Subject: Take-out robot for our mid-size moulding machines

Hello,

We sell and service injection moulding machines, and want a take-out robot of our own to fit on them, 300 a year. It stands on the fixed platen, enters the open mould from above, and takes out the moulding and its runner in one trip. It drops the runner beside the press and lays the moulding flat. Buyers are ordinary moulders: the robot should be middle-priced.

The moulding and our suction tool weigh up to 7 kg together, and the runner up to 1 kg. The tool needs two separate vacuum circuits. Its centre must reach 750 mm below the platen top, and whatever holds the runner 450 mm. When crossing, the bare tools must clear the platen top by 90 mm. We need 1300 mm of sideways travel. Moulding and runner lie at different depths in every mould, so allow each 300 mm of adjustment in the opening direction.

The robot may keep the mould open for 3 s at most, in cycles as short as 15 s, three shifts a day. If the power fails, nothing may sink into the mould.

The platen has six M16 holes: two rows 150 mm apart, three holes per row at 160 mm pitch across the press. The front row is 25 mm from the mould-side edge. The hall crane passes 1650 mm above the platen, and the fence on the delivery side stands 1.8 m from the centre of the hole pattern. Our fitters' hoist lifts 250 kg.

The robot should arrive as one unit, with only mains, air, press cable and hand pendant to connect. There is single-phase 220 V, 2.7 kW at most, and air at 6 bar. The press speaks EUROMAP 67. Halls are dusty and reach 40 °C.

Regards,
Purchasing, Machine Sales

---

**Two things to fetch, one crane overhead**

The moulding and runner lie at depths that change with every mould. One arm with a combined tool would need a new bracket for each mould. I therefore put two arms on one beam that points out over the mould, each with its own lift and its own travel in the opening direction (the kick). With the shared traverse, that makes five servo axes. The moulding also needs a quarter turn to lie flat. That has only two positions, so air is enough.

The product arm's height decides its build. From 90 mm above the platen to 750 mm below, the wrist has to travel about 880 mm. A plain arm like the runner's still stands 790 mm above the platen when fully down. Raised by 880 it would reach 1670 mm, into the crane's path. So the product arm is a telescope. Its outer section moves 500 mm, and a toothed belt over two rollers moves the inner section another 500. Its top stays at 1431 mm. The runner arm remains single-stage with 700 mm of travel.

**Frame: heavy where it stands still**

The 250 kg hoist allows a steel frame if the moving parts are light. The traverse beam is a 200 x 100 x 6 tube, 1820 mm long and about 46 kg. An aluminium tube of the same section would save some 30 kg but twist three times as far. With the kicks out, the arms and what they carry load the beam with about 350 N m. Over the 554 mm from the pedestal's flange to the carriage at full travel, the steel tube twists by 350,000 x 554 / (80,000 x 13.0 million) = 0.00019 rad. That is 0.23 mm at the lowered tool.

The pedestal is a 300 x 100 x 4 column on a 15 mm foot, with an 8 mm gusset under a long top flange. At full traverse I estimate a tipping moment of 1.5 kN m. Taken by the two outermost M16 bolts alone, 355 mm from the foot's far edge, that is 2.1 kN each.

The tube is straightened, and its top is milled 1 mm deep in one set-up for both rails and the belt ends. The welded parts are sawn or laser-cut and powder-coated.

The kick beam is a 50 x 120 aluminium extrusion on a 16 mm aluminium saddle. The arms hang about 134 mm to one side of its root screws. Carriages, arms and loads are some 54 kg. Taken as all there, they give 71 N m, which over half the beam's width is 2.8 kN shared by four M8 screws. The forward overhang of 350 N m adds about 1.1 kN on the rearmost one. Two 10 mm dowels locate the beam.

**Drives**

A ball screw of 20 mm lead would have to turn at 6000 rpm to move the traverse at 2 m/s, over a span of 1.7 m. I use open toothed belts, fixed at both ends, with the motor riding on the carriage and two idlers wrapping the belt round its pulley.

- **Traverse:** 750 W through 5:1 and a 40-tooth pulley gives 2.39 x 5 x 0.95 x 2π / 0.2 = 357 N. About 88 kg, loaded, at 4 m/s² needs 352 N; friction comes on top, out of the 1071 N peak.
- **Kicks:** 400 W through 5:1 and 30 teeth gives 253 N. The loaded product arm and its carriage, about 33 kg, need 165 N at 5 m/s².
- **Product lift:** the telescope doubles the load on the belt. The 7 kg alone counts for 137 N, and with both sections I estimate 302 N just to hold. A 5:1 reducer gives 253 N, which is too little. With 8:1 it is 404 N rated and 1212 N peak, against about 580 N at 1 g. The tool still reaches 3 m/s. The 1.5 N m brake holds 1.5 x 8 x 2π / 0.15 = 503 N.
- **Runner lift:** about 10 kg, or 100 N, against 253 N from the motor and 314 N from the brake.

Motors, planetary reducers, pulleys, profile rails and drag chains are bought.

**The long arm and its wrist**

Both telescope sections are aluminium extrusions, deepest along the kick: 81 mm outside and 51.5 mm inside. At 300 robots a year the outer one takes about 326 m of profile, enough to justify its own die. The inner section runs on a 12 mm miniature rail in two blocks 180 mm apart. Fully out, 7 kg at 5 m/s² is 35 N on a lever of 745 mm, which alone puts about 145 N on the upper block and 180 N on the lower. If the doubling belt parts, the inner section lands on rubber buffers 11 mm beyond its normal travel, with the rail still in both blocks. From the top, the 7 kg alone bring 7 x 9.81 x 0.51 = 35 J; buffers and stop screws have yet to be sized for that.

At the wrist a 40 mm air cylinder pushes a rack against a 20-tooth pinion of module 1.5. Even the smaller rod side gives 686 N x 15 mm = 10.3 N m at 6 bar. With 7 kg centred 45 mm off the tool face, the lever is 72 mm, and lifting at 1 g takes 7 x 19.6 x 0.072 = 9.9 N m. Rack and pinion are 42CrMo4.

The runner gripper's 20 mm cylinder pushes with 188 N. Through the toggle links this becomes about 58 N at each jaw tip on an 8 mm sprue, against 20 N for a 1 kg runner lifted at 1 g. That takes a friction of 20 / (2 x 58) = 0.17; dry steel on plastic has some 0.2 to 0.3, without the teeth. The jaws are nickel-plated C45 with teeth for an 8 mm sprue.

**Sheet, plate and lines**

Three hundred sets a year do not pay for press tools. Covers, trays and cabinet are laser-cut and bent, with clinch nuts where the sheet is too thin to tap. Carriages, belt clamps and motor mounts are aluminium, sawn or cut from plate, then milled and drilled in jigs.

The cabinet hangs from the beam, so the robot travels wired. A filter fan cools it, and the braking resistors sit outside under a slotted guard. An input and output board under the hood collects the sensors and drives the valves, so a single cable serves them all through the traverse chain.

That chain is fixed near mid-travel. Fixed at the far end and laid the same way, its loop would hang half the travel beyond the beam and through the fence. Fixed at the press end, it would need some 750 mm more chain and a longer tray.

**Building and servicing it**

The order is pedestal and beam, cabinet, chain tray, saddle with kick beam, traverse belt, the two carriages, the arms built on the bench, and last the hood. The far cabinet hanger stands between beam and tray, so the tray must come off before the cabinet does. The four traverse blocks are oiled centrally; the blocks on the arm carriages have grease nipples.

**Check against the brief**

The model that follows is still without a longer kick beam, a 24 V buffer, valves that keep their hold without current, a filter on the cabinet door's outlet, latches for the raised arms and shock absorbers for full speed. All of them hold up its release.

- **Reach:** met. The tool centre goes about 855 mm below the platen top (750 asked) and the runner jaws 537 (450 asked).
- **Clearance when crossing:** met for the bare tool plate and jaws, not shown for the suction tool. The tool plate's corner passes 103 mm above the platen top during the flip; the raised jaws clear it by 163. Face down, the tool face is at 119 mm, so a deep moulding needs a low guard. The suction tool keeps the 90 mm only within 146 - 90 = 56 mm of the pivot. Its size must be asked of Machine Sales; a larger one needs the arm raised further.
- **Sideways travel:** met, 1450 mm against 1300. Whether the drag chain stays clear of its tray and horn over all of it is to be tested.
- **Opening direction:** missed. Each arm alone has 340 mm, but the stroke that draws the parts off the mould, say 150 mm, comes out of it. The arms must also stay about 110 mm apart, so with the product arm fully back the runner arm cannot move forward at all. The kick beam must grow by at least 300 + 150 - 340 = 110 mm, at the cost of more overhang; how much more keeps the arms out of each other's way has to be worked out.
- **Payload:** the lifts and gripper are adequate by calculation, though the grip on a hot or oily sprue is to be tested. The wrist's margin is thin, rests on my assumed 45 mm, which Machine Sales must confirm, and is to be tested. At 4 bar it has only two thirds of its torque, 6.9 N m, so the controller's limit for the product lift is then set to 0.3 g, which takes 7 x 12.75 x 0.072 = 6.4 N m. Two 900 mm lifts then take 2.2 s, and the mould stays open for 2.2 + 0.7 + 0.4 = 3.3 s: at 4 bar the 3 s are missed. Either the supply must hold 6 bar or the wrist needs a larger cylinder.
- **Mould open 3 s:** to be tested. Two 900 mm lifts at 1 g take 1.2 s, two 150 mm kicks 0.7 s and gripping about 0.4 s, 2.3 s in all. The extended arm gives 1 mm under an estimated 45 N sideways, so with 7 kg it swings at just under 13 Hz and needs time to settle.
- **15 s cycle:** met in time: 2.3 s in the mould, 2.4 crossing twice, 1.2 setting down and about 0.4 letting go make 6.3 s. The product lift's effective load is an estimated 325 N of 404 N. Three-shift life, at 5760 cycles a day, has to be worked out for belts, bearings and chains, and is to be tested.
- **Power failure:** met for arms at rest, by both brakes. How far a moving arm runs on is to be tested, and so is whether moulding and runner stay held. Both hang on plain solenoid valves, which may let go of them without current: holding them is missed. On its brake alone the product tool would slow from 3 m/s at (503 - 302) / (580 - 302) = 0.72 g and run on 0.63 m, so a moving arm can sink into the mould: that is missed. A 24 V buffer must keep the controller, the safety relays and the drives' safe-torque-off inputs alive while the drives stop the arm on the energy it gives back; even then the tool needs 0.46 m from 3 m/s at 1 g. The buffer's size and its place in the cabinet have to be worked out. The drives' control side must meanwhile live on the DC link, and the controller must brake all axes as soon as a drive reports the mains gone. The ejector valves must be open without current, and those of gripper and wrist must stay as last switched. The brakes act through the lift belts, so an arm whose lift belt breaks falls to its lower stop: holding it is missed. Each carriage needs a spring-closed latch that catches the raised arm, on the product arm by its inner section, so that it holds whichever belt breaks. Where the latch sits, what it catches and how it is released have to be worked out.
- **Height and fence:** met. The raised runner arm reaches 1491 mm, below the crane's 1650, and the chain loop about 1.61 m from the hole pattern's centre, inside the fence's 1.8.
- **Mass:** the specification says 180 kg, while my sum of the pieces is nearer 206, so the specification must be raised. Both are under 250; the first robot must be weighed.
- **Connections:** met. The foot fits the six holes, the cabinet has the EUROMAP 67 and pendant sockets, and two ejectors feed the two vacuum circuits.
- **Power:** the motors total 2350 W and the 24 V supply adds 120 W, leaving 230 W for losses within 2.7 kW. To be measured.
- **Dust and 40 °C:** to be tested. First the cabinet's heat must be reckoned against the fan's air flow, and the door's open outlet slots need a filter.
- **Price:** not costed, so middle-priced isn't shown; the costing must precede release.

The end buffers are meant for an overrun at setting speed; catching a crash at full speed is missed. The traverse needs shock absorbers for 88 x 2² / 2 = 176 J plus the motor's push, which may use some of its 150 mm of spare travel. Their size, their room between beam and drag chain and the hold of their stops have to be worked out, and so have those of the other axes.

design.py (build123d, millimetres) builds the pieces and their assembly, and ends with product, the parts list, where each made piece names the folder of its shop programs. Its other words: bodies: what moves as one, the first standing still; joins: how the copies of a body hold; joints: a tree, each at 0 in the pose drawn; loops: pins that close a linkage; couples: gears, screws, belts and cables; cables: drawn only; order: each copy with the way it comes from, and how far; show: about six seconds of the product at work; stands: false if it is held, hung or bolted down; mounted: what a wall, door or bench holds; edge: stands at a table's edge; yearly: how many are made in a year; spec: the ratings, loads, sizes and flows of such a product; drives: what moves each axis; tools: tool points with their payload. Part 1 of 6:

FILE: design.py
"""Five-axis take-out robot for an injection moulding machine: traverse, two kicks, two lifts, flip wrist and runner gripper."""
import math
from collections import defaultdict, namedtuple
from contextlib import contextmanager
from functools import cache

from build123d import *


RIGHT, BACK, UP = Vector(1, 0, 0), Vector(0, 1, 0), Vector(0, 0, 1)
LEFT, FRONT, DOWN = -RIGHT, -BACK, -UP
CUT = Mode.SUBTRACT
BOTH = (-1, 1)


def about(middle, size):
    return middle - size / 2, middle + size / 2


def row(middle, pitch, count):
    return [middle + pitch * (k - (count - 1) / 2) for k in range(count)]


def grid(xs, ys, zs):
    xs, ys, zs = (v if isinstance(v, (list, tuple)) else [v] for v in (xs, ys, zs))
    return [(x, y, z) for x in xs for y in ys for z in zs]


def mid(span):
    return (span[0] + span[1]) / 2


def inset(span, by):
    return span[0] + by, span[1] - by


# ======== Sizes. A pair is a span, from and to. ========

# Screws: heads bear at the seats and look along way; grip is what they clamp.
Screws = namedtuple("Screws", "head d length grip way seats")
PITCH = {3: 0.5, 4: 0.7, 5: 0.8, 6: 1, 8: 1.25, 10: 1.5, 12: 1}
CLEARANCE = {3: 3.4, 4: 4.5, 5: 5.5, 6: 6.6, 8: 9, 10: 11}
COUNTERBORE = {3: 6.5, 4: 7.5, 5: 9.5, 6: 11, 8: 14}
CAP_HEAD = {3: (5.5, 2.5), 4: (7, 3), 5: (8.5, 4), 6: (10, 5), 8: (13, 6), 10: (16, 8)}  # ISO 4762: head, key
BUTTON_KEY = {3: 2, 4: 2.5, 5: 3}  # ISO 7380
THIN, SHEET, STOUT = 1.5, 2, 3
LEAD_IN, SLIP, PRESS, PIN_PLAY, SHOULDER = 0.4, 0.05, 0.04, 0.1, 3
RING_PRESS, SHAFT_PRESS = 0.01, 0.007  # ball bearing seats N7 and k5
CLINCH_NUT, CLINCH_SHANK = {3: (4.2, 6.3, 1.5), 4: (5.4, 7.9, 2), 5: (6.4, 8.7, 2)}, 0.9  # hole, body, height
GROMMET, TUBE_GROMMET, DUCT_GROMMET = (16, 20, 17.2, 12, 1.5), (9, 12, 10, 6, 1.5), (23, 26.5, 24.2, 20, 1.5)  # hole, rim, bead, passage, lip

# Profile rails, HGR20 with HGH20CA blocks and MGN12 with MGN12H blocks
Guide = namedtuple("Guide", "width height pitch screw screw_length seat block_width block_under block_top steel length holes depth")
GUIDE = Guide(20, 17.5, 60, 5, 16, 9, 44, 4.6, 30, 50.5, 77.5, (36, 32), 6.5)
MINI_GUIDE = Guide(12, 8, 50, 3, 8, 3.5, 27, 3, 13, 32.4, 45.4, (20, 20), 4)  # every second rail hole is drawn
NIPPLE = Screws("Nipple", 6, 5, 0, RIGHT, [(GUIDE.length / 2, 0, 24)])

# Belt drives: HTD 5M belts, planetary reducers PLE60 and PLE80, servo flanges 60 and 80
BELT_PITCH, BELT_BACK, BELT_TOOTH, TOOTH_D, PITCH_LINE = 5, 1.5, 2, 3, 0.57
GROOVE_D, PULLEY_GROOVE_D, TIP_RADIUS = 3.2, 3.4, 0.45  # grooves of the clamps, and the HTD 5M groove of the pulleys
WHEEL_Z = (1, 23)
BELT_EDGE = WHEEL_Z[0] + 1
IDLER_BEARING_Z, IDLER_FLANGE, IDLER_PLAY = (1, 13), (1.5, 1), 0.3  # the flange's height and thickness
PIN_SHANK, PIN_DEPTH, PIN_SHOULDER, PIN_COLLAR = 13, 10, 15, 12
BEARING_608, BEARING_688 = (8, 12.5, 22, 7), (8, 10.6, 16, 5)  # bore, inner ring, outside, width
IDLER_SCREW = Screws("Button", 5, 8, 0.4, UP, [(0, 0, IDLER_BEARING_Z[1] + BEARING_608[3])])  # the pin ends short, so that it clamps the inner rings
EFFICIENCY, OVERLOAD = 0.95, 3
Servo = namedtuple("Servo", "motor torque rpm ratio reducer")  # N m at 3000 rpm; the lifts run faster for part of a stroke
SERVOS = {"traverse": Servo("Traverse", 2.39, 3000, 5, "80"), "product lift": Servo("Lift", 1.27, 4800, 8, "60 slow"), "runner lift": Servo("Lift", 1.27, 4000, 5, "60"),
          **dict.fromkeys(("product kick", "runner kick"), Servo("Kick", 1.27, 3000, 5, "60"))}
# With 7 kg the product lift holds 302 N and pulls 580 N while the tool speeds up at 1 g: 325 N rms over a 15 s cycle, of 404 N rated. Its brake holds 500 N.
Gear = namedtuple("Gear", "size length adapter pilot circle screw shaft shaft_length key motor_pilot motor_circle motor_shaft wall teeth")
GEAR_60 = Gear(60, 104, 20, 40, 52, 5, 14, 35, 5, 50, 70, 14, 10, 30)
GEAR_80 = Gear(80, 118, 30, 60, 70, 6, 20, 40, 6, 70, 90, 19, 16, 40)
KEY_PROUD, KEYWAY = {5: 2, 6: 2.5}, {5: 2.3, 6: 2.8}  # DIN 6885, by the key's width
PILOT_DEPTH, MOTOR_FLANGE, HUB_PLUG = 3, 8, 9
CARRIER_D, HUB_D, HUB_LENGTH, NECK, ROTOR_LENGTH, ENCODER_CAP = 46, 40, 34, 20, 40, 24
MOTOR_LENGTH, MOTOR_PLUG = {"traverse": 122, "kick": 98, "lift": 124}, (20, 12, 16)
# The least idler on a belt's back is 50 for the traverse's high-flex steel cords and 32 for the glass cords of kicks and lifts
Drive = namedtuple("Drive", "gear offset spread width idler_d idler pulley")  # pulley from the belt's back, idlers apart, belt width
TRAVERSE_DRIVE = Drive(GEAR_80, 35, 116, 20, 50, "Large idler", "Pulley 40")
KICK_DRIVE = Drive(GEAR_60, 40, 72, 20, 34, "Idler", "Pulley 30")
LIFT_DRIVE = Drive(GEAR_60, 54, 44, 25, 34, "Wide idler", "Wide pulley")

# Belt ends: x along the belt, its back at y = 0, its teeth toward -y
ANCHOR, TAKE_UP = (46, 32, 24), 10
ANCHOR_JAW, JAW_HEEL, JAW_Z, JACK_Y, JACK_Z, LUG = 8, 11, (6, ANCHOR[2]), 27, 8, (10, 16, 25)
ANCHOR_REACH = ANCHOR[0] / 2 - JAW_HEEL  # from the belt's end to the anchor's middle
ANCHOR_SCREWS = Screws("Cap", 5, 20, 14, UP, grid(about(0, 22), 17, 14))
JAW_SCREWS = Screws("Cap", 4, 16, ANCHOR_JAW, FRONT, grid((JAW_HEEL - ANCHOR[0]) / 2, -ANCHOR_JAW, inset(JAW_Z, 4.5)))
LUG_X = about((ANCHOR[0] + TAKE_UP + LUG[0]) / 2 + 1, LUG[0])
LUG_SCREWS = Screws("Cap", 4, 25, LUG[1], UP, grid(0, about(JACK_Y, 15), LUG[1]))
JACK_SCREWS = [Screws("Cap", 5, 25, LUG_X[1] - ANCHOR[0] / 2, RIGHT * s, [(s * LUG_X[1], JACK_Y, JACK_Z)]) for s in BOTH]
CLAMP, CLAMP_COVER = (60, 20, 48), 6
CLAMP_SCREWS = Screws("Button", 5, 16, CLAMP_COVER, BACK, grid(about(0, 24), CLAMP_COVER, about(0, 37)))
CLAMP_MOUNT_SCREWS = Screws("Cap", 5, 16, 10, BACK, grid(about(0, 30), 10 - CLAMP[1], 0))
DOG = (43, 20, 8)
DOG_SCREWS = Screws("Cap", 4, 10, 3.8, UP, grid(about(0, 22), 0, 3.8))
ARM_DOG_SCREWS = DOG_SCREWS._replace(length=8)
SENSOR_D, SENSOR_LENGTH, SENSOR_GAP = 12, 45, 2
OVERRUN = 2  # from the end of a range to its buffer, which then gives two fifths of its height before metal meets

# Pedestal, about the column's axis
PEDESTAL_X = 8
FOOT, FOOT_CORNER = (390, 200, 15), 20
PLATEN_HOLE, PLATEN_HOLES = 17.5, grid(row(0, 160, 3), about(0, 150), 0)  # M16 into the fixed platen
COLUMN, COLUMN_WALL, TUBE_WALL, TUBE_CORNER = (300, 100), 4, 6, 12
COLUMN_VENT = (250, 60)
FLANGE_X, FLANGE_WIDTH, FLANGE_Z = (-172, 698), 190, (310, 325)
FLANGE_WINDOW, FLANGE_WINDOWS = (200, 36), grid(about(427, 222), about(0, 80), 0)
GUSSET_T = 8
GUSSET_EDGE = [(189, FOOT[2]), (189, 71, 35), (392, 168, 500), (685, 266, 30), (685, FLANGE_Z[0])]
RATING_PLATE_X, RATING_PLATE_Z = (258, 377), (161, 240)
RATING_PLATE_SCREWS = Screws("Button", 3, 5, 1, FRONT, grid(inset(RATING_PLATE_X, 5), -GUSSET_T / 2 - 1, inset(RATING_PLATE_Z, 5)))
WASHER_M10 = (10.5, 20, 2)

# Traverse beam
BEAM_X, BEAM_Y, BEAM_Z = (-360, 1460), (-100, 100), (FLANGE_Z[1], 425)
RAIL_SEAT_Z, TRAVERSE_RAIL_Y, TRAVERSE_RAIL_X = BEAM_Z[1] - 1, (-72, 72), (-320, 1380)
RAIL_SEAT_X = inset(BEAM_X, 13)
RAIL_SEAT_Y = (TRAVERSE_RAIL_Y[0] - GUIDE.width / 2, TRAVERSE_RAIL_Y[1] + GUIDE.width / 2 + 0.5)  # the front rail lies against the edge; the rear one is set from it
TRAVERSE_RANGE = (-350, 1100)
FLANGE_SCREW_X, FLANGE_SCREW_Y = row(324, 222, 4), about(0, 150)
FLANGE_SCREWS = Screws("Cap", 10, 35, 23, DOWN, grid(FLANGE_SCREW_X, FLANGE_SCREW_Y, FLANGE_Z[0] - WASHER_M10[2]))
NUT_BAR = (700, 20, 10)
END_BAND_X = (-12, 4)
END_CAP_SCREWS = Screws("Button", 5, 8, SHEET, UP, grid(-6, about(0, 100), (BEAM_Z[1] - BEAM_Z[0]) / 2 + SHEET))
TRAVERSE_BELT_X, TRAVERSE_BELT_Y = (-320, 1430), -9
POST, POST_JAW, POST_X = (50, 20, 40), 10, TRAVERSE_BELT_X[1] - 25
POST_SCREWS = Screws("Cap", 6, 40, 33, UP, grid(about(0, 13), 11, 33))
POST_JAW_SCREWS = Screws("Cap", 5, 16, 5, FRONT, grid(about(0, 34), -5, 32))
BUFFER, KICK_BUFFER, TRAVERSE_BUFFER = (15, 15, 5, 10), (15, 20, 4, 10), (25, 30, 8, 12)  # diameter, height, stud, its length
BUFFER_Y, BUFFER_Z = BEAM_Y[1] + 14, 412
STOP, STOP_Z = (40, 25), (375, 425)
STOP_SCREWS = Screws("Cap", 6, 25, 18, BACK, grid(about(0, 24), BEAM_Y[1] + 18, (384, 400)))
TRAVERSE_SENSOR = (170, -38, RAIL_SEAT_Z + DOG[2] + SENSOR_GAP)
TRAVERSE_DOG_X = [TRAVERSE_SENSOR[0] + end for end in inset(TRAVERSE_RANGE, -DOG[0] / 2)]
TRAY_X, TRAY_Y, TRAY_Z = (690, 1520), (120, 212), (300, 312)  # long enough to carry the chain's lower run from buffer to buffer
TRAY_ARM_X, TRAY_ARM, TRAY_ARM_FRONT = (1130, 1433), (25, 20), -50
TRAY_ARM_SCREWS = Screws("Cap", 6, 20, 13, DOWN, grid(0, (-30, 70), BEAM_Z[0] - 13))
TRAY_SCREWS = Screws("Button", 5, 12, STOUT, BACK, grid(about(0, 12), TRAY_Y[0] + STOUT, BEAM_Z[0] - 7))

# Oiler and air unit
OIL_T, OIL_X, OIL_Y, OIL_FLOOR, OIL_LIP, OIL_EAR = 4, (-378, -236), (-98, 82), 48, 76, -284
OIL_PANEL_Y, OIL_PANEL_TOP, OIL_SIDE_HOLE = (-30, -30 + STOUT), 294, (-61, 227)
OIL_BRACKET_SCREWS = Screws("Cap", 6, 10, OIL_T, DOWN, grid(-267, (-75, 60), BEAM_Z[0] - OIL_T))
TANK_X, TANK_Y, TANK_Z, OILER_LID = (-364, -248), (-92, -38), (70, 187), 12
TANK_BOSS, TANK_RIB, OIL_OUTLET_Z = (8, 14), 3, TANK_Z[1] + OILER_LID + 14
OILER_SCREWS = Screws("Button", 5, 8, 3, FRONT, grid((-335, -255), OIL_PANEL_Y[0] - 3, 232))
FILLER, GAUGE, GAUGE_D = (-338, -66), (-290, -70, 263), 46
REGULATOR, OILER_AIR = (-305, 0, 165), (-262, OIL_PANEL_Y[0], TANK_Z[1] + OILER_LID / 2)
REGULATOR_SCREWS = Screws("Button", 5, 8, 3, BACK, grid(about(REGULATOR[0], 56), OIL_PANEL_Y[1] + 3, REGULATOR[2]))

# Cabinet
CABINET_X, CABINET_Y, CABINET_Z = (222, 897), (120, 395), (40, 285)
HANGER, HANGER_TOP = (25, 10), 395
HANGER_X = inset(CABINET_X, HANGER[0] / 2)
HANGER_SCREWS = Screws("Cap", 6, 16, HANGER[1], BACK, grid(0, BEAM_Y[1] + HANGER[1], (350, 380)))
CABINET_FLOOR_SCREWS = Screws("Button", 5, 16, HANGER[1], DOWN, grid(0, (180, 360), CABINET_Z[0] - HANGER[1]))
CABINET_STAY_SCREWS = Screws("Button", 5, 25, CABINET_Y[0] - BEAM_Y[1], FRONT, grid(0, BEAM_Y[1], 268))
TRAY_STAY_SCREW = Screws("Button", 5, 25, TRAY_Y[0] + STOUT - BEAM_Y[1] - HANGER[1], BACK, grid(0, *TRAY_SCREWS.seats[0][1:]))  # the far hanger carries the tray's near end
DOOR_Y = (CABINET_Y[1] + 1, CABINET_Y[1] + 19)
HINGE_Z, HINGE, HINGE_PIN, DOOR_SWING = (88, 255), (8, 34, 31), (6, 3), 195  # the pin's place and diameter
HINGE_SCREWS, DOOR_SCREWS = [Screws("Button", 3, length, STOUT, RIGHT, grid(STOUT, y, about(0, 18))) for length, y in ((8, -8), (6, 8))]
STRAP_SCREW = Screws("Button", 5, 8, STOUT, RIGHT, [(STOUT, -10, 0)])
GLAND, GLAND_AT = (16, 10, 8, 25), (CABINET_X[0], 205, 60)  # thread, passage, length inside and outside
LUG_T, EARTH_STUD, DOOR_EARTH, SHELL_EARTH = 1, (4, 10), (850, DOOR_Y[1], 90), (854, CABINET_Y[0], 90)
BEAM_EARTH = Screws("Button", 4, 8, LUG_T, BACK, [(180, BEAM_Y[1] + LUG_T, 365)])
FAN, FAN_SIZE, FAN_CUTOUT, FAN_DEPTH = (CABINET_X[1], 268, 194), 148, 124, 40
TIE_HOLES = grid(CABINET_X[1], (133, 165), 154)
FAN_SCREWS = Screws("Button", 4, 8, 4, RIGHT, grid(FAN[0] + 4, about(FAN[1], 136), about(FAN[2], 136)))
GUARD_X, GUARD_Z, GUARD_FRONT, GUARD_BEVEL, GUARD_LIP = (492, 866), (54, 250), 80, 13, 14
GUARD_SLOT, GUARD_SLOTS, GUARD_SLOT_PITCH = (30, 3), (6, 25), (63, 6.3)
GUARD_SCREWS = Screws("Button", 4, 6, THIN, FRONT, grid(inset(GUARD_X, 20), CABINET_Y[0] - THIN, inset(GUARD_Z, -8)))
RESISTOR, RESISTOR_Z = (40, 20, 265), (105, 190)
RESISTOR_LEAD = (634, CABINET_Y[0], mid(RESISTOR_Z))
PANEL_X, PANEL_Y, PANEL_Z = (262, 840), 136, (60, 268)
SERVO_DRIVE, SERVO_DRIVE_X = (42, 140, 160), row(394, 52, 5)
CONTROLLER, CONTROLLER_X = (60, 120, 160), 556
LINE_FILTER, LINE_FILTER_AT = (50, 45, 85), (730, PANEL_Y, 95)
EARTH_BAR, EARTH_BAR_AT = (18, 12, 50), (815, PANEL_Y, 105)
DIN_RAIL, DIN_AT = (240, 7.5, 35), (714, PANEL_Y, 205)  # EN 60715 top-hat rail 35 x 7.5
DIN_UNITS = {"Power supply": ([-90], 55, 110), "Safety relay": ([-49, -26], 22, 100), "Contactor": ([10, 56], 45, 80), "Breaker": ([99], 36, 70)}  # x of each, width, depth
DIN_UNIT_HEIGHT, SOCKET, SOCKET_Z = 90, 12, row(0, 30, 5)
DIN_SCREWS = Screws("Button", 4, 6, 1, BACK, grid(about(0, DIN_RAIL[0] - 20), 1, 0))
ENTRY, ENTRY_AT, ENTRY_PITCH = (30, 10, 128), (CABINET_X[0], 312, 75), 10
ENTRY_HOLES = grid(0, 0, row(0, ENTRY_PITCH, 12))
PRESS_SOCKET, PRESS_SOCKET_AT = (56, 28, 82), (CABINET_X[0], 320, 200)
STOP_BUTTON, STOP_BUTTON_AT = (60, 45, 60), (CABINET_X[0], 240, 215)
PENDANT_SOCKET, PENDANT_SOCKET_AT = (36, 6, 36), (CABINET_X[0], 225, 125)
MAIN_SWITCH, MAIN_SWITCH_AT = (48, 36, 48), (CABINET_X[0], 165, 215)
EAR, EAR_T = 14, 3

# Traverse carriage and hood
TRAVERSE_BLOCK_X = (82, 238)
SADDLE_X, SADDLE_Y, SADDLE_Z = (-38, 276), (-108, 165), (450, 466)
POST_ROOM = 15  # a notch in the saddle, so that the buffer is spent before the belt post is met
TRAVERSE_MOTOR = (166, TRAVERSE_BELT_Y + TRAVERSE_DRIVE.offset, SADDLE_Z[0])
TRAVERSE_BELT_Z = SADDLE_Z[0] - BELT_EDGE - TRAVERSE_DRIVE.width / 2
STRIKER = (80, 20, 50)
STRIKER_AT = (mid(TRAVERSE_BLOCK_X), BUFFER_Y, SADDLE_Z[0])
STRIKER_SCREWS = Screws("Cap", 8, 25, 8, UP, grid(row(0, 28, 3), 0, 8))
STOP_X = [STRIKER_AT[0] + end for end in inset(TRAVERSE_RANGE, -(STRIKER[0] + STOP[0]) / 2 - OVERRUN - TRAVERSE_BUFFER[1])]
HOOD_X, HOOD_Y, HOOD_Z, HOOD_CORNER, HOOD_TAB = (-20, 278), (-110, 236), (SADDLE_Z[1], 760), 42, 20
HOOD_NOTCH = (31, 606)
HOOD_SCREW_X, HOOD_SCREW_Z = inset(HOOD_X, 12), 702
HOOD_FRONT_SCREWS = Screws("Button", 5, 8, THIN, FRONT, grid((*HOOD_SCREW_X, mid(HOOD_X)), HOOD_Y[0], HOOD_SCREW_Z))
HOOD_BACK_SCREWS = Screws("Button", 5, 8, THIN, BACK, grid(HOOD_SCREW_X, HOOD_Y[1], (490, HOOD_SCREW_Z)))
HOOD_TOP_SCREWS = Screws("Button", 4, 6, THIN, UP, grid(HOOD_SCREW_X, row(mid(HOOD_Y), 104, 3), HOOD_Z[1]))
HOOD_FACE_SCREWS = Screws("Button", 5, 10, SHEET, UP, grid(HOOD_X[1] - 28, (-30, 40, 140), HOOD_Z[0] + SHEET))
VENT_Y, VENT_Z, VENT_HOLE, VENT_PITCH = (79, 183), 687, 3.4, 8.5
VENT_RINGS = {16: 2, 24: 3, 32: 4, 40: 5}  # radius: holes in a quarter
SWITCH, SWITCH_Y, SWITCH_Z = 30, (-44, 4), 681
EJECTOR, EJECTOR_Z = (40, 36, 16), 653
EJECTOR_SCREWS = Screws("Button", 3, 8, SHEET, RIGHT, grid(SHEET, about(0, 24), 0))
OIL_HOLE_Z = 497
OIL_BLOCK, OIL_BLOCK_AT = (20, 18, 44), (100, 10, SADDLE_Z[1])
OIL_ELBOW, OIL_ELBOW_ROOM = Vector(NIPPLE.seats[0]) + Vector(7, 0, 16), 10.5  # its mouth, and the hole for it in the saddle
HORN_X, HORN_Z, HORN_WIDTH, HORN_NOSE = (HOOD_X[1], 376), (511, 563), 78, (326, 536)
BEACON, BEACON_D, BEACON_Z, BUZZER_D = (mid(HOOD_X), mid(HOOD_Y), HOOD_Z[1]), 76, (8, 48, 130), 30
BUZZER, BEACON_TURN = (0, 6 - BEACON_D / 2, 27), 30
BEACON_STUDS = [(26 * math.cos(a), 26 * math.sin(a), 0) for a in map(math.radians, (0, 120, 240))]
BOARD, BOARD_HOLES, STANDOFF = (140, 90, 1.6), grid(about(0, 130), about(0, 80), 0), 10
BOARD_PLUGS = [(x, y) for half in (slice(0, 3), slice(3, 7)) for y in about(0, 72) for x in row(0, 17, 7)[half]]
BOARD_BRACKET_X, BOARD_BRACKET_TOP = (60, 220), 712
BOARD_AT = (mid(BOARD_BRACKET_X), HOOD_Y[0] + THIN + STANDOFF, 630)
BOARD_SCREWS = Screws("Button", 3, 6, BOARD[2], UP, [(x, y, BOARD[2]) for x, y, _ in BOARD_HOLES])
BOARD_BRACKET_SCREWS = Screws("Button", 5, 10, SHEET, UP, grid((130, 178), -90, HOOD_Z[0] + SHEET))
VALVES, VALVES_AT, VALVE, VALVE_PITCH = (56, 22, 100), (70, 132, SADDLE_Z[1]), (60, 30), 19

# Kick beam
KICK_X, KICK_Y, KICK_Z = (-38, 12), (-871, 100), (SADDLE_Z[1], 586)
KICK_WALL, KICK_LAND, KICK_RECESS = 5, 10, 2
T_SLOT, T_NUT = (8, 2, 14, 8), (10, 13.5, 4.5)  # the slot's mouth, lip, width and depth
KICK_RAIL_Y, KICK_RAIL_Z = (-851, -71), about(mid(KICK_Z), 86)
KICK_ROOT_SCREWS = Screws("Cap", 8, 20, 8, DOWN, grid(mid(KICK_X), row(0, 56, 4), KICK_Z[0] - 8))
ROOT_DOWEL, ROOT_DOWELS = (10, 24), grid(mid(KICK_X), about(0, 112), SADDLE_Z[0])
KICK_BELT_X, KICK_BELT_Y = 11, (-841, -141)
KICK_DOG_Y = (-605, -145)
KICK_STOP_X, KICK_STOP_Y = (KICK_X[1], KICK_X[1] + 20), (KICK_Y[0], KICK_RAIL_Y[0])
NOSE_Y, NOSE_Z, NOSE_CORNER = (-912, -853), inset(KICK_Z, -2), 16
NOSE_SCREWS = Screws("Button", 5, 30, 20 + THIN, RIGHT, grid(KICK_STOP_X[1] + THIN, mid(KICK_STOP_Y), KICK_RAIL_Z))
KICK_FLAG = [(14, JAW_Z[0]), (14, JAW_Z[1]), (-32, JAW_Z[1]), (-32, 37), (-18, 37, 6), (-18, 51, 6), (-52, 51, 9), (-58, JAW_Z[0])]
KICK_FLAG_SCREW = Screws("Button", 4, 6, 0, FRONT, [(-42, -STOUT, 43)])
KICK_TRAY_X, KICK_TRAY_Y, KICK_TRAY_Z = -122, (-790, 30), 546
KICK_TRAY_SCREWS = Screws("Button", 5, 8, SHEET, LEFT, grid(KICK_X[0] - SHEET, row(mid(KICK_TRAY_Y), 250, 4), 512))
KICK_WINDOW_Y, KICK_WINDOW_Z = about(mid(KICK_TRAY_Y), 200), (547, 575)
KICK_OUTLET_X, KICK_OUTLET_Y = (-17, 1), (-70, 70)
HOOD_END_SCREWS = Screws("Button", 5, 10, SHEET, UP, grid(HOOD_X[0] - 9, (-88, 85), KICK_Z[1] + SHEET))

# Arm carriages and arms, about the arm's own axis. The runner arm is the mirror image of the product arm.
Arm = namedtuple("Arm", "name y side")
ARM_X, PRODUCT, RUNNER = 121, Arm("product", -457, 1), Arm("runner", -303, -1)
ARMS = (PRODUCT, RUNNER)
KICK_RANGE = {"product": (-90, 250), "runner": (-295, 45)}
LIFT_RANGE = {"product": (-500, 0), "runner": (-640, 60)}  # the product tool goes twice as far: 1000
PROFILE, PROFILE_ROOM, PROFILE_Z = (68, 40), (52, 32), (327, 1415)
PROFILE_PORTS, PORT_D, FLUTE_D = (about(0, 60), about(0, 32)), 4.2, 1.5
SCREW_LAND = (11, 3.5)  # inside the front wall
PROFILE_WALL = ((PROFILE[0] - PROFILE_ROOM[0]) / 2, (PROFILE[1] - PROFILE_ROOM[1]) / 2)
FLUTES = grid((-26, -8, 8, 26), about(0, PROFILE[1]), 0) + grid(PROFILE[0] / 2, about(0, 14), 0)
LIFT_RAIL_Z, LIFT_BLOCK_Z, LIFT_BELT_Z = (331, 1411), (437, 615), (330, 1400)
PLATE_X = (KICK_X[1] + GUIDE.block_top - ARM_X, -PROFILE[0] / 2 - GUIDE.block_top)
PLATE_Z, PLATE_BACK = (400, 690), 24
KICK_BLOCKS = [(-94, KICK_RAIL_Z[1], FRONT), (-10, KICK_RAIL_Z[1], BACK), (-42, KICK_RAIL_Z[0], FRONT)]  # and the way that the nipple looks
COVER_X, COVER_TOP, COVER_BACK, COVER_FRONT, COVER_KNEE = (-77, 30.5), 695, -21, (-130, -88), (540, 476)
COVER_LINE = [(COVER_BACK, COVER_TOP), (COVER_FRONT[0], COVER_TOP), *zip(COVER_FRONT, COVER_KNEE), (COVER_FRONT[1], PLATE_Z[0])]
COVER_SCREWS = Screws("Button", 4, 10, THIN, FRONT, [(mid(PLATE_X), COVER_FRONT[0], 600), (mid(PLATE_X), COVER_FRONT[1], 440)])
STIFFENER, STIFFENER_AT = (4, 16, 210), (COVER_X[1] - THIN, -36, 511)
STIFFENER_SCREWS = Screws("Button", 4, 6, THIN, RIGHT, grid(THIN, 0, about(0, 190)))
SHIELD_X, SHIELD_Z = (PLATE_X[0], -21), (PLATE_Z[0], 650)
SHIELD_SCREWS = Screws("Button", 4, 8, THIN, BACK, grid(mid(PLATE_X), PLATE_BACK + THIN, (437, 568)))
KICK_MOTOR = (KICK_BELT_X - KICK_DRIVE.offset - ARM_X, -13, 613)
KICK_BELT_Z = KICK_MOTOR[2] - BELT_EDGE - KICK_DRIVE.width / 2
SHELF_X, SHELF_WIDTH = (KICK_MOTOR[0] - 33, PLATE_X[0]), 92
KICK_POST, KICK_POST_X = (15, 40, 33), -30
KICK_POST_SCREWS = Screws("Cap", 5, 35, 26, UP, grid(2, about(0, 26), 26))
SHELF_LUG, SHELF_LUG_Y = 15, (-2, 10)  # under each end of the shelf
SHELF_BUFFERS = [Screws("Stud", *KICK_BUFFER[2:], 0, RIGHT * s, [(s * SHELF_WIDTH / 2, mid(SHELF_LUG_Y), SHELF_LUG / 2)]) for s in BOTH]
SHELF_SCREWS = Screws("Cap", 5, 20, 9, RIGHT, grid(PLATE_X[0] + 9, row(KICK_MOTOR[1], 22, 3), KICK_MOTOR[2] + GEAR_60.wall / 2))
LIFT_MOTOR = (-BELT_EDGE - LIFT_DRIVE.width / 2, -94, 651)
LIFT_BELT_Y = LIFT_MOTOR[1] + LIFT_DRIVE.offset
HOUSING_X, HOUSING_Y, HOUSING_DEPTH, REDUCER_ROOM = about(0, 78), (-48, 34), LIFT_MOTOR[0] - PLATE_X[1], 62
HOUSING_SCREWS = Screws("Cap", 5, 20, 9, DOWN, grid(about(0, 62), about(0, 54), -HOUSING_DEPTH - 9))
KICK_SENSOR = (KICK_X[1] - KICK_RECESS + DOG[2] + SENSOR_GAP - ARM_X, -92, mid(KICK_Z))
KICK_LIMIT = (KICK_BELT_X + ANCHOR_JAW + STOUT + SENSOR_GAP - ARM_X, -108, 600)  # the product carriage's switch for the flag at the beam's tip
RUNNER_DOG_X = -23
RUNNER_SENSOR, LEAD_HOLE = (RUNNER_DOG_X - DOG[1] / 2 - SENSOR_GAP, -26, mid(KICK_Z)), (PLATE_X[1], -66, mid(KICK_Z))
DOG_LIFTS = {"product": (15, -521), "runner": (59, 15, -661)}  # the lift at which a dog's middle faces its switch: arm up, and the lower limit
CLAMP_Z = inset(LIFT_BELT_Z, CLAMP[0] / 2)
LIFT_STOP, NOSE_STOP, STOP_Y = (50, 14, 24), (28, 14, 50), -36.5
LIFT_STOP_SCREWS = Screws("Cap", 5, 16, 8, LEFT, grid(-8, 0, about(0, 13)))
LIFT_BUFFER = (LIFT_STOP[0] - BUFFER[0] / 2, 0, LIFT_STOP[2] / 2)
ARM_BUFFER, ARM_BUFFER_AT = (18, 25, 6, 8), (5, LIFT_BELT_Y - STOP_Y, 46)  # about a belt clamp
BUFFER_ARM_Y, BUFFER_ARM = (-16, 4), [(-26, 0), (30, 0), (30, 6, 6), (18, 31, 4), (ARM_BUFFER_AT[0], 31), (ARM_BUFFER_AT[0], 5, 3), (-26, 5)]
BUFFER_ARM_SCREWS = [Screws("Cap", 4, 12, 5, UP * s, grid((-21, -3), -10.5, s * (CLAMP[2] / 2 + 5))) for s in BOTH]
TOP_CAP_T = 10
TOP_CAP_SCREWS = Screws("Cap", 5, 20, TOP_CAP_T, UP, grid(*PROFILE_PORTS, PROFILE_Z[1] + TOP_CAP_T))
TENSION_GRIP = PROFILE_Z[1] + TOP_CAP_T - LIFT_BELT_Z[1]
TENSION_SCREWS = Screws("Cap", 6, 40, TENSION_GRIP, RIGHT, grid(CLAMP[0] / 2 + TENSION_GRIP, -11, about(0, 18)))
WINDOW_X, WINDOW_HIGH = (-12, 25), 56
ARM_INLET, ARM_INLET_AT = 27, (-3, 915)

# Drag chains
Link = namedtuple("Link", "name pitch height width wall pin end screw swing")
WIDE_LINK, SLIM_LINK = Link("Wide", 27.5, 40, 70, 6, 9, 42, 5, 30), Link("Slim", 17, 24, 44, 4, 5, 30, 4, 30)
FINE_LINK = Link("Fine", 17, 15, 32, 3, 4, 26, 3, 42)
LINK_LAP, LINK_PLAY, CHAIN_FOOT = 2, 0.2, 1
CYCLE_ROLL = {"traverse": 14, "product kick": 1, "runner kick": -1, "product lift": -6, "telescope": -6, "runner lift": -12}  # links in one take-out cycle
TRAVERSE_CHAIN_END = (330, mid(TRAY_Y), HORN_Z[0] + SHEET + CHAIN_FOOT + WIDE_LINK.height / 2)
MAST_T, MAST_X, MAST_Y, MAST_TOP, MAST_CHEEK, MAST_FOOT = 6, -99, (-109, -6), 838, -67, -52
MAST_WINDOW, MAST_WINDOW_Z = 30, (720, 742)
MAST_SCREWS = Screws("Cap", 5, 16, MAST_T, UP, grid(mid(PLATE_X), (-44, -14), PLATE_Z[1] + MAST_T))
BOX_X, BOX_Y, BOX_Z, BOX_KNEE, BOX_MOUTH, BOX_BROW_Z = (-241, -163), (-170, -45), (717, 776.5), -115, -152, 762
BOX_WALL, BOX_OUTLET, LID_LIP = [(BOX_X[1], BOX_Y[0]), (BOX_X[1], BOX_KNEE), (MAST_X, MAST_Y[0] + 2 * MAST_T)], (-197, -80), 10
LID_SCREWS = Screws("Button", 4, 6, THIN, LEFT, grid(BOX_X[0] - THIN, (-125, -70), BOX_Z[1] - 11))
KICK_CHAIN_END = (mid(BOX_X), -163, BOX_Z[0] + SHEET + CHAIN_FOOT + WIDE_LINK.height / 2)
DUCT_X, DUCT_Y, DUCT_Z, DUCT_CAP_Z, DUCT_EAR = (PROFILE[0] / 2, 71), (-106, -42), (874, 1079), 1031, (968, 994)
DUCT_OUTER = [(DUCT_Y[0], DUCT_Z[1]), (DUCT_Y[0], 958), (9.5, DUCT_Z[0])]
DUCT_INNER = [(13, DUCT_Z[0]), (13, 947), (DUCT_Y[1], 987), (DUCT_Y[1], DUCT_Z[1])]
CHEVRON, CHEVRON_Z = (36, 11, 7), row(992, 13, 5)
DUCT_SCREWS = Screws("Cap", 5, 8, SHEET, RIGHT, [(DUCT_X[0] + SHEET, 4, 965), (DUCT_X[0] + SHEET, -10, 981)])
DUCT_CAP_SCREWS = [Screws("Button", 4, 6, THIN, way, grid(DUCT_X[1] - 8, y, (1040, 1069))) for way, y in zip((FRONT, BACK), inset(DUCT_Y, -THIN))]
LIFT_CHAIN_END = (DUCT_X[0] + SHEET + CHAIN_FOOT + SLIM_LINK.height / 2, mid(DUCT_Y), 1064)

# The product arm's telescope. Both sections are deepest along the kick: a box on the profile's back makes it 81 deep, and the inner section is 51.5.
# Fully out, the wrist gives 1 mm under 55 N along the kick and under 45 N along the traverse.
SPINE_X, SPINE_Y, SPINE_WALL = -41, (23.5, 61), 5
SPINE = [(SPINE_X, SPINE_Y[0], 1), (-PROFILE[0] / 2, SPINE_Y[0]), (-PROFILE[0] / 2, 0), (PROFILE[0] / 2, 0), (PROFILE[0] / 2, PROFILE[1] / 2, 3), (6.5, SPINE_Y[1], 3), (SPINE_X, SPINE_Y[1], 1.5)]
ROOM_X, ROOM_Y, ROOM_STEP = about(0, PROFILE_ROOM[0]), (-14, SPINE_Y[1] - SPINE_WALL), 26
PRODUCT_ROOM = [(ROOM_X[0], ROOM_Y[0]), (ROOM_X[1], ROOM_Y[0]), (ROOM_X[1], 27.5), (7, ROOM_Y[1]), (SPINE_X + SPINE_WALL, ROOM_Y[1]), (SPINE_X + SPINE_WALL, ROOM_STEP), (ROOM_X[0], ROOM_STEP)]
PRODUCT_PORTS = [(-30, -16), (30, -16), (30, 16), (-30, 13)]
PRODUCT_CAP_SCREWS = TOP_CAP_SCREWS._replace(seats=[(x, y, PROFILE_Z[1] + TOP_CAP_T) for x, y in PRODUCT_PORTS])
SOLE_GAP = 8  # under the profile, so that the top buffer is met first
INNER_X, INNER_Y, INNER_Z, INNER_STEP, INNER_WALL, INNER_TAB = (-26, 24.5), (3, 54.5), (PROFILE_Z[0] - SOLE_GAP, 1150), (-13, 27.5), 4, 30
INNER_OUTLINE = [(INNER_STEP[0], INNER_Y[0], 1), (INNER_X[1], INNER_Y[0], 1), (INNER_X[1], 27, 2), (6, INNER_Y[1], 2), (INNER_X[0], INNER_Y[1]), (INNER_X[0], INNER_STEP[1]), INNER_STEP]
INNER_ROOM = [(-8, INNER_Y[0] + INNER_WALL), (22, INNER_Y[0] + INNER_WALL), (22, 26), (5.5, INNER_Y[1] - INNER_WALL), (-16, INNER_Y[1] - INNER_WALL),
              (-16, 48), (-23, 47, 2), (-23, 35, 2), (-16, 34), (-8, 30)]
INNER_PORTS, PORT_BOSS = [(-2, 7.5), (20, 7.5), (-13, 32), (3.5, 49.5)], 8.4
HOSE_OUTLET_X, HOSE_OUTLET_Y, HOSE_OUTLET_TOP = 8, (23, 44), 350
MINI_RAIL_Y, MINI_RAIL_Z, MINI_BLOCK_Z = 10, (335, 1115), (391, 571)
DOUBLING_WIDTH, DOUBLING_Y, ROLLER_TEETH, ROLLER_FLANGE, ROLLER_Z = 15, 41, 20, (33, 3), (365, 1377)
ROLLER_R = ROLLER_TEETH * BELT_PITCH / math.tau - PITCH_LINE
DOUBLING_X = (INNER_X[0] - 1 - 2 * (ROLLER_R + BELT_BACK), INNER_X[0] - 1)  # the backs of its outer and inner strand
ROLLER_WINDOW_X, ROLLER_WINDOW_HIGH = (SPINE_X, -25), 62
ROLLER_FOOT, ROLLER_EYE, ROLLER_PLATE = DOUBLING_Y + mid(WHEEL_Z) - SPINE_Y[1], 11, (58, 45, 8)
ROLLER_SCREWS = Screws("Button", 5, 12, ROLLER_PLATE[2], DOWN, grid(about(0, 36), (-25, -39), ROLLER_FOOT - ROLLER_PLATE[2]))
ROLLER_PULL = PROFILE_Z[1] + TOP_CAP_T - ROLLER_Z[1]
ROLLER_JACK = Screws("Cap", 4, 30, ROLLER_PULL - ROLLER_PLATE[0] / 2, RIGHT, [(ROLLER_PULL, 0, ROLLER_FOOT - ROLLER_PLATE[2] / 2)])
GRIP_WIDTH, GRIP, TIE_GRIP, GRIP_Z = 28, (50, (-5.5, 1)), (70, (-7, 0)), (662, 1075)  # length and span of y of each; z of the outer and the inner one
GRIP_SCREWS = Screws("Button", 3, 12, GRIP[1][1] - GRIP[1][0], FRONT, grid(row(0, 20, 3), GRIP[1][0], about(0, 21)))
TIE_BAR_T = 18
TIE_BAR_X, TIE_BAR_Y, TIE_BAR_Z = (DOUBLING_X[0] - TIE_BAR_T, DOUBLING_X[0]), (PLATE_BACK, 65), (626, 728)
TIE_GRIP_SCREWS = Screws("Cap", 3, 25, TIE_BAR_T, BACK, grid((-25, -5, 5, 25), TIE_BAR_T, about(0, 21)))
TIE_BAR_BUFFER = Screws("Stud", *ARM_BUFFER[2:], 0, UP, [(-70, 56, TIE_BAR_Z[1])])
TIE_BAR_SCREWS = Screws("Cap", 5, 40, 28, BACK, grid(mid(PLATE_X), PLATE_BACK + 28, about(GRIP_Z[0], 33)))
PRODUCT_SENSOR = (SPINE_X - DOG[2] - SENSOR_GAP, 56, 706)
LIFT_STRIKER_HIGH, LIFT_STRIKER_FOOT = 40, 7
LIFT_STRIKER_SCREWS = Screws("Cap", 5, 12, LIFT_STRIKER_FOOT, LEFT, grid(SPINE_X - LIFT_STRIKER_FOOT, (30, 41), about(0, 28)))
VANE_Y, VANE_Z, VANE_SENSOR = (56, 97), (650, 688), (TIE_BAR_X[1] - SENSOR_GAP, 10, 678)  # the runner carriage's switch sees the vane when the arms close to 107
VANE_SCREWS = Screws("Button", 4, 8, SHEET, RIGHT, grid(TIE_BAR_X[1] + SHEET, 60.5, about(GRIP_Z[0], 12)))
STOP_BLOCK, STOP_BLOCK_AT = (30, 12, 24), (9, INNER_Y[0], 884)
STOP_BLOCK_SCREWS = Screws("Button", 5, 16, STOP_BLOCK[1], FRONT, grid(0, -STOP_BLOCK[1], about(0, 12)))
FALL_STOP_X, FALL_STOP_Y, FALL_STOP_Z = (-15, 25), (ROOM_Y[0], 1), (328, 346)
FALL_STOP_SCREWS = Screws("Button", 5, 12, 3, FRONT, grid(about(0, 18), ROOM_Y[0] - 3, mid(FALL_STOP_Z)))
BUTTON_ROOM, DRIVER_HOLE = 10.5, 7
FALL_STOP_BUFFERS = Screws("Stud", *BUFFER[2:], 0, UP, grid(about(STOP_BLOCK_AT[0], 16), -6, FALL_STOP_Z[1]))
INNER_CHAIN_START = (-9.5, ROOM_Y[0] + FINE_LINK.height / 2, 990)
INNER_CHAIN_END = (INNER_CHAIN_START[0], INNER_Y[1] - INNER_WALL - CHAIN_FOOT - FINE_LINK.height / 2, INNER_Z[1] + 10)

# Wrist, about its pivot. It holds 10 N m: the full 7 kg may be centred 45 off the tool face while the lift speeds up at 1 g.
WRIST, AIR = (6, -15, 146), 0.6  # air pressure in MPa
SOLE, SOLE_Z = [(-42, -26, 2), (51, -26, 2), (51, 29, 2), (31, 57, 2), (-42, 57, 2)], (303, INNER_Z[0])
SOLE_SCREWS = Screws("Cap", 5, 25, 10, DOWN, [(x, y, SOLE_Z[1] - 10) for x, y in INNER_PORTS])
MODULE, PINION_TEETH, PRESSURE_ANGLE, BACKLASH, RACK, RACK_Z = 1.5, 20, 20, 0.1, 12, (-32, 30)
PINION_R = MODULE * PINION_TEETH / 2
RACK_GAPS = [k * math.pi * MODULE for k in range(-6, 3)]
ROD_Y = PINION_R - MODULE + RACK / 2
WRIST_CYLINDER, WRIST_CYLINDER_Z = (50, 45), (54, SOLE_Z[0] - WRIST[2])
WRIST_BOLTS = Screws("Cap", 5, 80, 69, DOWN, grid(about(0, 36), about(ROD_Y, 33), WRIST_CYLINDER_Z[1] - 69))
FORK_GAP, FORK_HEAD, FORK_BACK = 32, 46, 24
FORK_SCREWS = Screws("Cap", 4, 16, WRIST_CYLINDER_Z[0] - FORK_HEAD, DOWN, grid(about(0, 13), about(ROD_Y, 35), FORK_HEAD))
SHAFT_SCREWS = [Screws("Button", 5, 8, 0, UP * s, [(0, 0, s * WRIST_CYLINDER[0] / 2)]) for s in BOTH]
TOOL_WIDTH, TOOL_Y, TOOL_Z, TOOL_LUG, TOOL_HEEL = 56, (-27, -19), (-34, 28), (6.2, 15.5), 17
TOOL_HOLES = [(0, 5), (0, -11), (0, -27), *[(s * x, z) for s in BOTH for x, z in ((20, 17), (20, -2), (12, -16), (20, -21))]]
DOWEL, DRIVE_PIN_Y = 4, -8.5
WRIST_ROD_END = Screws("Rod", 8, 10, 0, UP, [(0, ROD_Y, RACK_Z[1])])
MANIFOLD, MANIFOLD_AT, COUPLER_Z = (16, 22, 77), (WRIST_CYLINDER[0] / 2, 21, 108), row(0, 21, 4)
MANIFOLD_SCREWS = Screws("Cap", 4, 16, 11, RIGHT, grid(11, 0, about(0, 42)))
WRIST_BORE, WRIST_PISTON_Z, WRIST_FLIP = (40, 12), (91, 101), 90  # piston and rod
WRIST_STROKE = PINION_R * math.radians(WRIST_FLIP)
THROTTLES = Screws("Port", 5, 4, 0, LEFT, grid(-WRIST_CYLINDER[0] / 2, 12, (72, 149)))
TERMINAL_SCREWS = Screws("Button", 3, 16, 10, LEFT, [(-WRIST_CYLINDER[0] / 2 - 10, 7.5, 108)])

# Runner gripper, about the middle between the jaw pins
GRIPPER = (12, 0, 145)
RUNNER_SOLE_X, RUNNER_SOLE_WIDTH, RUNNER_SOLE_Z, SOLE_NOTCH = (-38, 49), 50, (302, PROFILE_Z[0]), (11, 28)
RUNNER_SOLE_SCREWS = Screws("Cap", 5, 25, 14, DOWN, grid(*PROFILE_PORTS, PROFILE_Z[0] - 14))
SLIDE_X, SLIDE_WIDTH, SLIDE_Z = (-24, 50), 28, (137, RUNNER_SOLE_Z[0] - GRIPPER[2])
SLIDE_SCREWS = Screws("Cap", 4, 16, 7, DOWN, grid(about(0, 24), 0, SLIDE_Z[1] - 7))
MOUNT_X, MOUNT_Z = (-19, 41), (SLIDE_Z[0] - 10, SLIDE_Z[0])
MOUNT_SCREWS = Screws("Cap", 4, 16, 12, DOWN, grid((24, 35), 0, MOUNT_Z[0]))
GRIPPER_BODY, GRIPPER_Z, JAW_SLOT = (38, 26), (-8, 56), (12.2, 50)
GRIPPER_TOP_SCREWS = Screws("Cap", 4, 12, 5, UP, grid(about(0, 28), 0, MOUNT_Z[0] + 5))
GRIPPER_BODY_SCREWS = Screws("Cap", 4, 12, GRIPPER_Z[1] - JAW_SLOT[1], DOWN, grid(about(0, 28), 0, JAW_SLOT[1]))
JAW_T, JAW_PIVOT, JAW_HORN, JAW_OPEN, JAW_LENGTH, TOGGLE, TOGGLE_T = 12, 7.5, (5.5, 20), 15, 42, 15, 4
HORN_OPEN = Vector(JAW_PIVOT, 0, 0) + Vector(JAW_HORN[0], 0, JAW_HORN[1]).rotate(Axis.Y, -JAW_OPEN)
EYE_Z, EYE_TOP = HORN_OPEN.Z + math.sqrt(TOGGLE ** 2 - HORN_OPEN.X ** 2), 15
GRIP_STROKE = EYE_Z - JAW_HORN[1] - math.sqrt(TOGGLE ** 2 - (JAW_PIVOT + JAW_HORN[0]) ** 2)

EYE_T, GRIPPER_ROD_END = 3.8, Screws("Rod", 5, 6, 0, UP, [(0, 0, EYE_TOP)])
GRIPPER_BORE, GRIPPER_PISTON_Z = (20, 8), (86, 104)
GRIPPER_PORTS = Screws("Port", 5, 4, 0, RIGHT, grid(GRIPPER_BODY[0] / 2, -3, (74, 108)))
GRIPPER_PLUGS = [(-14.5, 98), (14.5, 98), (-14.5, 81)]
PLUG, PLUG_AT = (14, 8, 11), (6, 22, 343)
JAW_SENSOR_D, JAW_SENSOR_SCREWS = 10, Screws("Cap", 3, 10, 5, FRONT, [(2, -JAW_T / 2 - 5, -26)])
SPRUE, JAW_TEETH, JAW_TOOTH_PITCH, JAW_SCALLOP = 8, 6, 4, (4, 0.7)  # the teeth stand parallel on this sprue, and hook under a thinner one; a scallop's diameter and stand-off
GRIPPER_COVER_SCREWS = Screws("Button", 3, 5, 1, FRONT, [(s * x, -GRIPPER_BODY[1] / 2 - 1, z) for s in BOTH for x, z in ((7, 46), (15, 38), (15, 22))])

STEEL, SHEET_STEEL, TURNING_STEEL, C45 = "mild steel S235", "steel DC01", "free-cutting steel 11SMnPb30", "steel C45"
TOUGH_STEEL = "alloy steel 42CrMo4"  # bar that comes quenched and tempered
ALLOY, EXTRUSION, STAINLESS = "aluminium 6061-T6", "aluminium 6063-T6", "stainless steel 304"
WHITE, BLUE, BLACK, GREY = "#e9ebee paint", "#12357f paint", "black paint", "#d5d6da paint"
BRIGHT, DARK, PLATED, NYLON = "anodised aluminium", "#1d1d20 anodised aluminium", "nickel steel", "#232326 plastic"


# ======== Features. Each works on the piece that is being built. ========

PIECES = {}


def made(name, material, finish):
    PIECES[name] = {"folder": name.lower().replace(" ", "_"), "material": material, "finish": finish}
    return cache


def bought(name, sold_as, finish=None, grams=None, **more):
    PIECES[name] = {key: value for key, value in dict(bought=sold_as, finish=finish, grams=grams, **more).items() if value}
    return cache


def frame(origin, z=UP, x=None, y=None):
    return Plane(origin, x_dir=x if y is None else y.cross(z), z_dir=z).location


def outline(points):
    """A sketch through (u, v) or (u, v, corner radius)."""
    with BuildSketch() as sketch:
        Polygon(*[p[:2] for p in points], align=None)
        for u, v, radius in (p for p in points if len(p) == 3):
            fillet(sketch.vertices().sort_by_distance((u, v, 0))[0], radius)
    return sketch.sketch


def oblong(us, vs, *radius):
    return outline([(us[i], vs[j], *radius) for i, j in ((0, 0), (1, 0), (1, 1), (0, 1))])


def bevelled(us, vs, corner):
    with BuildSketch() as sketch:
        add(oblong(us, vs))
        chamfer(sketch.vertices(), corner)
    return sketch.sketch


def slots(centres, length, width, turn=0):
    with BuildSketch() as sketch:
        with Locations(*centres):
            SlotOverall(length, width, rotation=turn)
    return sketch.sketch


def hexagon(across_flats):
    with BuildSketch() as sketch:
        RegularPolygon(across_flats / 2, 6, major_radius=False)
    return sketch.sketch


def folded(line, t, radius=None):
    """The section of a sheet that lies to the left of a line and is bent at its corners."""
    radius = radius or t
    corners = [Vector(*p) for p in line]
    ways = [(b - a).normalized() for a, b in zip(corners, corners[1:])]
    near, far = [], []
    for p, before, after in zip(corners, ways[:1] + ways, ways + ways[-1:]):
        q = p + UP.cross(before + after) * (t / (1 + before.dot(after)))
        turn = before.cross(after).Z
        radii = [(), ()] if abs(turn) < 1e-9 else [(radius + t,), (radius,)][::1 if turn > 0 else -1]
        near.append((p.X, p.Y, *radii[0]))
        far.append((q.X, q.Y, *radii[1]))
    return outline(near + far[::-1])


def along(axis, span, sketch, mode=Mode.ADD):
    """Extrudes a sketch over a span of x (drawn in y, z), of y (in x, z) or of z (in x, y)."""
    plane, way = {"x": (Plane.YZ, RIGHT), "y": (Plane.XZ, BACK), "z": (Plane.XY, UP)}[axis]
    extrude(Pos(way * min(span)) * plane.location * sketch, abs(span[1] - span[0]), dir=way, mode=mode)


def block(xs, ys, zs, mode=Mode.ADD):
    with Locations((mid(xs), mid(ys), mid(zs))):
        Box(*(abs(b - a) for a, b in (xs, ys, zs)), mode=mode)


def boss(d, length, way, *starts, mode=Mode.ADD):
    with Locations(*[frame(p, way) for p in starts]):
        Cylinder(d / 2, length, align=(Align.CENTER, Align.CENTER, Align.MIN), mode=mode)


def bore(d, depth, way, *starts):
    boss(d, depth, way, *starts, mode=CUT)


def lead_in(d, way, *starts):
    with Locations(*[frame(p, way) for p in starts]):
        Cone(d / 2 + LEAD_IN, d / 2, LEAD_IN, align=(Align.CENTER, Align.CENTER, Align.MIN), mode=CUT)


def turned(profile):
    """Revolves (diameter, z) points about z."""
    revolve(Plane.XZ * outline([(d / 2, *rest) for d, *rest in profile]), Axis.Z)


def flange(a, b, up, height, t):
    """Folds a flange toward up on a sheet's edge from a to b, with a relief at each end. Seen from up, the sheet lies to the left."""
    a, b = Vector(a), Vector(b)
    way, length, relief = (b - a).normalized(), (b - a).length, 2.5 * t
    place = frame(a, way, y=up)
    extrude(place * Pos(0, 0, -relief) * oblong((-t, relief), (0, t)), length + 2 * relief, dir=way, mode=CUT)
    extrude(place * folded([(0, height), (0, 0), (relief + 0.5, 0)], t), length, dir=way)


def spot(place, point):
    return (place * Pos(*point)).position


def heading(place, way):
    return spot(place, way) - place.position


def moved(screws, place):
    return screws._replace(way=heading(place, screws.way), seats=[spot(place, p) for p in screws.seats])


def at_each(screws, xs):
    return screws._replace(seats=[Vector(p) + RIGHT * x for x in xs for p in screws.seats])


def clearance_holes(*patterns, sunk=0):
    for s in patterns:
        bore(CLEARANCE[s.d], s.grip, -s.way, *s.seats)
        if sunk:
            bore(COUNTERBORE[s.d], sunk, s.way, *s.seats)


def thread_depth(s):
    return math.ceil(s.length - s.grip + 1.5 * PITCH[s.d])


def mouths(s):
    return [Vector(p) - s.way * s.grip for p in s.seats]


def tapped_holes(*patterns, through=0):
    for s in patterns:
        bore(s.d, through or thread_depth(s), -s.way, *mouths(s))
        if not through:
            bore(s.d - PITCH[s.d], thread_depth(s) + 2 * PITCH[s.d], -s.way, *mouths(s))


def clinch_holes(*patterns, t=SHEET):
    for s in patterns:
        bore(CLINCH_NUT[s.d][0], t, -s.way, *mouths(s))


def thread(d, start, way, depth, male=False):
    return {"male": male, "d": d, "pitch": PITCH[d], "from": list(start), "to": list(Vector(start) + way * depth)}


def threads(*patterns, depth=0):
    return [thread(s.d, p, -s.way, depth or thread_depth(s)) for s in patterns for p in mouths(s)]


def mirrored(piece):
    with BuildPart() as part:
        add(piece)
        mirror(about=Plane.XZ, mode=Mode.REPLACE)
    return part.part


def rail_screws(guide, span):
    count = int((span[1] - span[0] - guide.width) // guide.pitch) + 1
    return Screws("Cap", guide.screw, guide.screw_length, guide.seat, UP, grid(row(0, guide.pitch, count), 0, guide.seat))


def block_screws(guide):
    length, grip = (12, 7) if guide is GUIDE else (8, 4.8)
    return Screws("Cap", guide.screw, length, grip, UP, grid(*(about(0, v) for v in guide.holes), guide.block_top + grip))


def reducer_screws(gear):
    grip, square = gear.wall - gear.screw - 0.5, about(0, gear.circle / math.sqrt(2))
    return Screws("Cap", gear.screw, 12 if gear is GEAR_60 else 20, grip, UP, grid(square, square, grip - gear.wall))


def motor_screws(gear):
    square = about(0, gear.motor_circle / math.sqrt(2))
    return Screws("Cap", 5, 16, MOTOR_FLANGE, DOWN, grid(square, square, -gear.wall - gear.length - MOTOR_FLANGE))


def hub_screw(gear):
    return Screws("Cap", 4, 12, 4.5, BACK, [(13.5, 4, 11 - gear.wall - gear.length)])


def ear_screws(size):
    return Screws("Button", 4, 8, EAR_T, BACK, grid(0, EAR_T, about(0, size[2] + EAR)))


def chain_screws(link, moving):
    way, grip = 1 if moving else -1, EAR_T + CHAIN_FOOT * moving
    seats = grid(way * (link.end - 8), about(0, link.width / 2), way * (link.height / 2 - EAR_T))
    return Screws("Button", link.screw, 8, grip, DOWN * way, seats)


def idler_spots(drive):
    return grid(about(0, drive.spread), drive.idler_d / 2 - drive.offset, 0)


def wheel_span(drive):
    return WHEEL_Z[0], 2 * BELT_EDGE + drive.width - WHEEL_Z[0]


def taken_up(screws):
    """Tensioning screws as far in as they can go."""
    return screws._replace(length=screws.length + TAKE_UP / 2)


def pulley_radius(gear):
    return gear.teeth * BELT_PITCH / math.tau - PITCH_LINE


def drive_seat(drive, place):
    """The reducer's pilot and screws, and the reamed holes for the idler pins."""
    gear = drive.gear
    with Locations(place):
        bore(gear.shaft + 10, gear.wall, DOWN, (0, 0, 0))
        bore(gear.pilot, PILOT_DEPTH + 0.5, UP, (0, 0, -gear.wall))
        lead_in(gear.pilot, UP, (0, 0, -gear.wall))
        clearance_holes(reducer_screws(gear), sunk=gear.wall)
        bore(PIN_SHANK, GEAR_80.wall, DOWN, *idler_spots(drive))
        lead_in(PIN_SHANK, DOWN, *idler_spots(drive))


def tooth_grooves(length, middle, height, shift=0):
    centres = [(x, middle) for x in row(shift, BELT_PITCH, length // BELT_PITCH)]
    along("y", (-BELT_BACK - BELT_TOOTH - 0.1, 0), slots(centres, height, GROOVE_D, 90), CUT)


# ======== Places that several pieces share ========

TRAVERSE_RAILS = [Pos(mid(TRAVERSE_RAIL_X), y, RAIL_SEAT_Z) for y in TRAVERSE_RAIL_Y]
TRAVERSE_BLOCKS = [Pos(*p) for p in grid(TRAVERSE_BLOCK_X, TRAVERSE_RAIL_Y, RAIL_SEAT_Z)]
TRAVERSE_DOGS = [Pos(x, TRAVERSE_SENSOR[1], RAIL_SEAT_Z) for x in TRAVERSE_DOG_X]
BEAM_ENDS = [frame((x, 0, mid(BEAM_Z)), x=way) for x, way in zip(BEAM_X, (LEFT, RIGHT))]
END_CAP_HALVES = (Pos(), Rot(180, 0, 0))
TRAVERSE_ANCHOR = Pos(TRAVERSE_BELT_X[0] + ANCHOR_REACH, TRAVERSE_BELT_Y, RAIL_SEAT_Z)
JAW_TURNED = Pos(0, 0, sum(JAW_Z)) * Rot(0, 180, 0)  # for a belt's other end
TRAVERSE_LUG = TRAVERSE_ANCHOR * Pos(-mid(LUG_X), 0, 0)
BELT_POST = Pos(POST_X, TRAVERSE_BELT_Y, RAIL_SEAT_Z)
TRAVERSE_SEAT, KICK_SEAT, LIFT_SEAT = frame(TRAVERSE_MOTOR, DOWN, y=BACK), frame(KICK_MOTOR, DOWN, y=LEFT), frame(LIFT_MOTOR, RIGHT, y=FRONT)
KICK_RAILS = [frame((KICK_X[1], mid(KICK_RAIL_Y), z), RIGHT, x=BACK) for z in KICK_RAIL_Z]
KICK_ANCHORS = [frame((KICK_BELT_X, y, KICK_Z[1]), x=BACK) for y in inset(KICK_BELT_Y, ANCHOR_REACH)]
KICK_LUG = KICK_ANCHORS[1] * Pos(mid(LUG_X), 0, 0)
KICK_BLOCK_PLACES = [frame((KICK_X[1] - ARM_X, y, z), RIGHT, x=way) for y, z, way in KICK_BLOCKS]
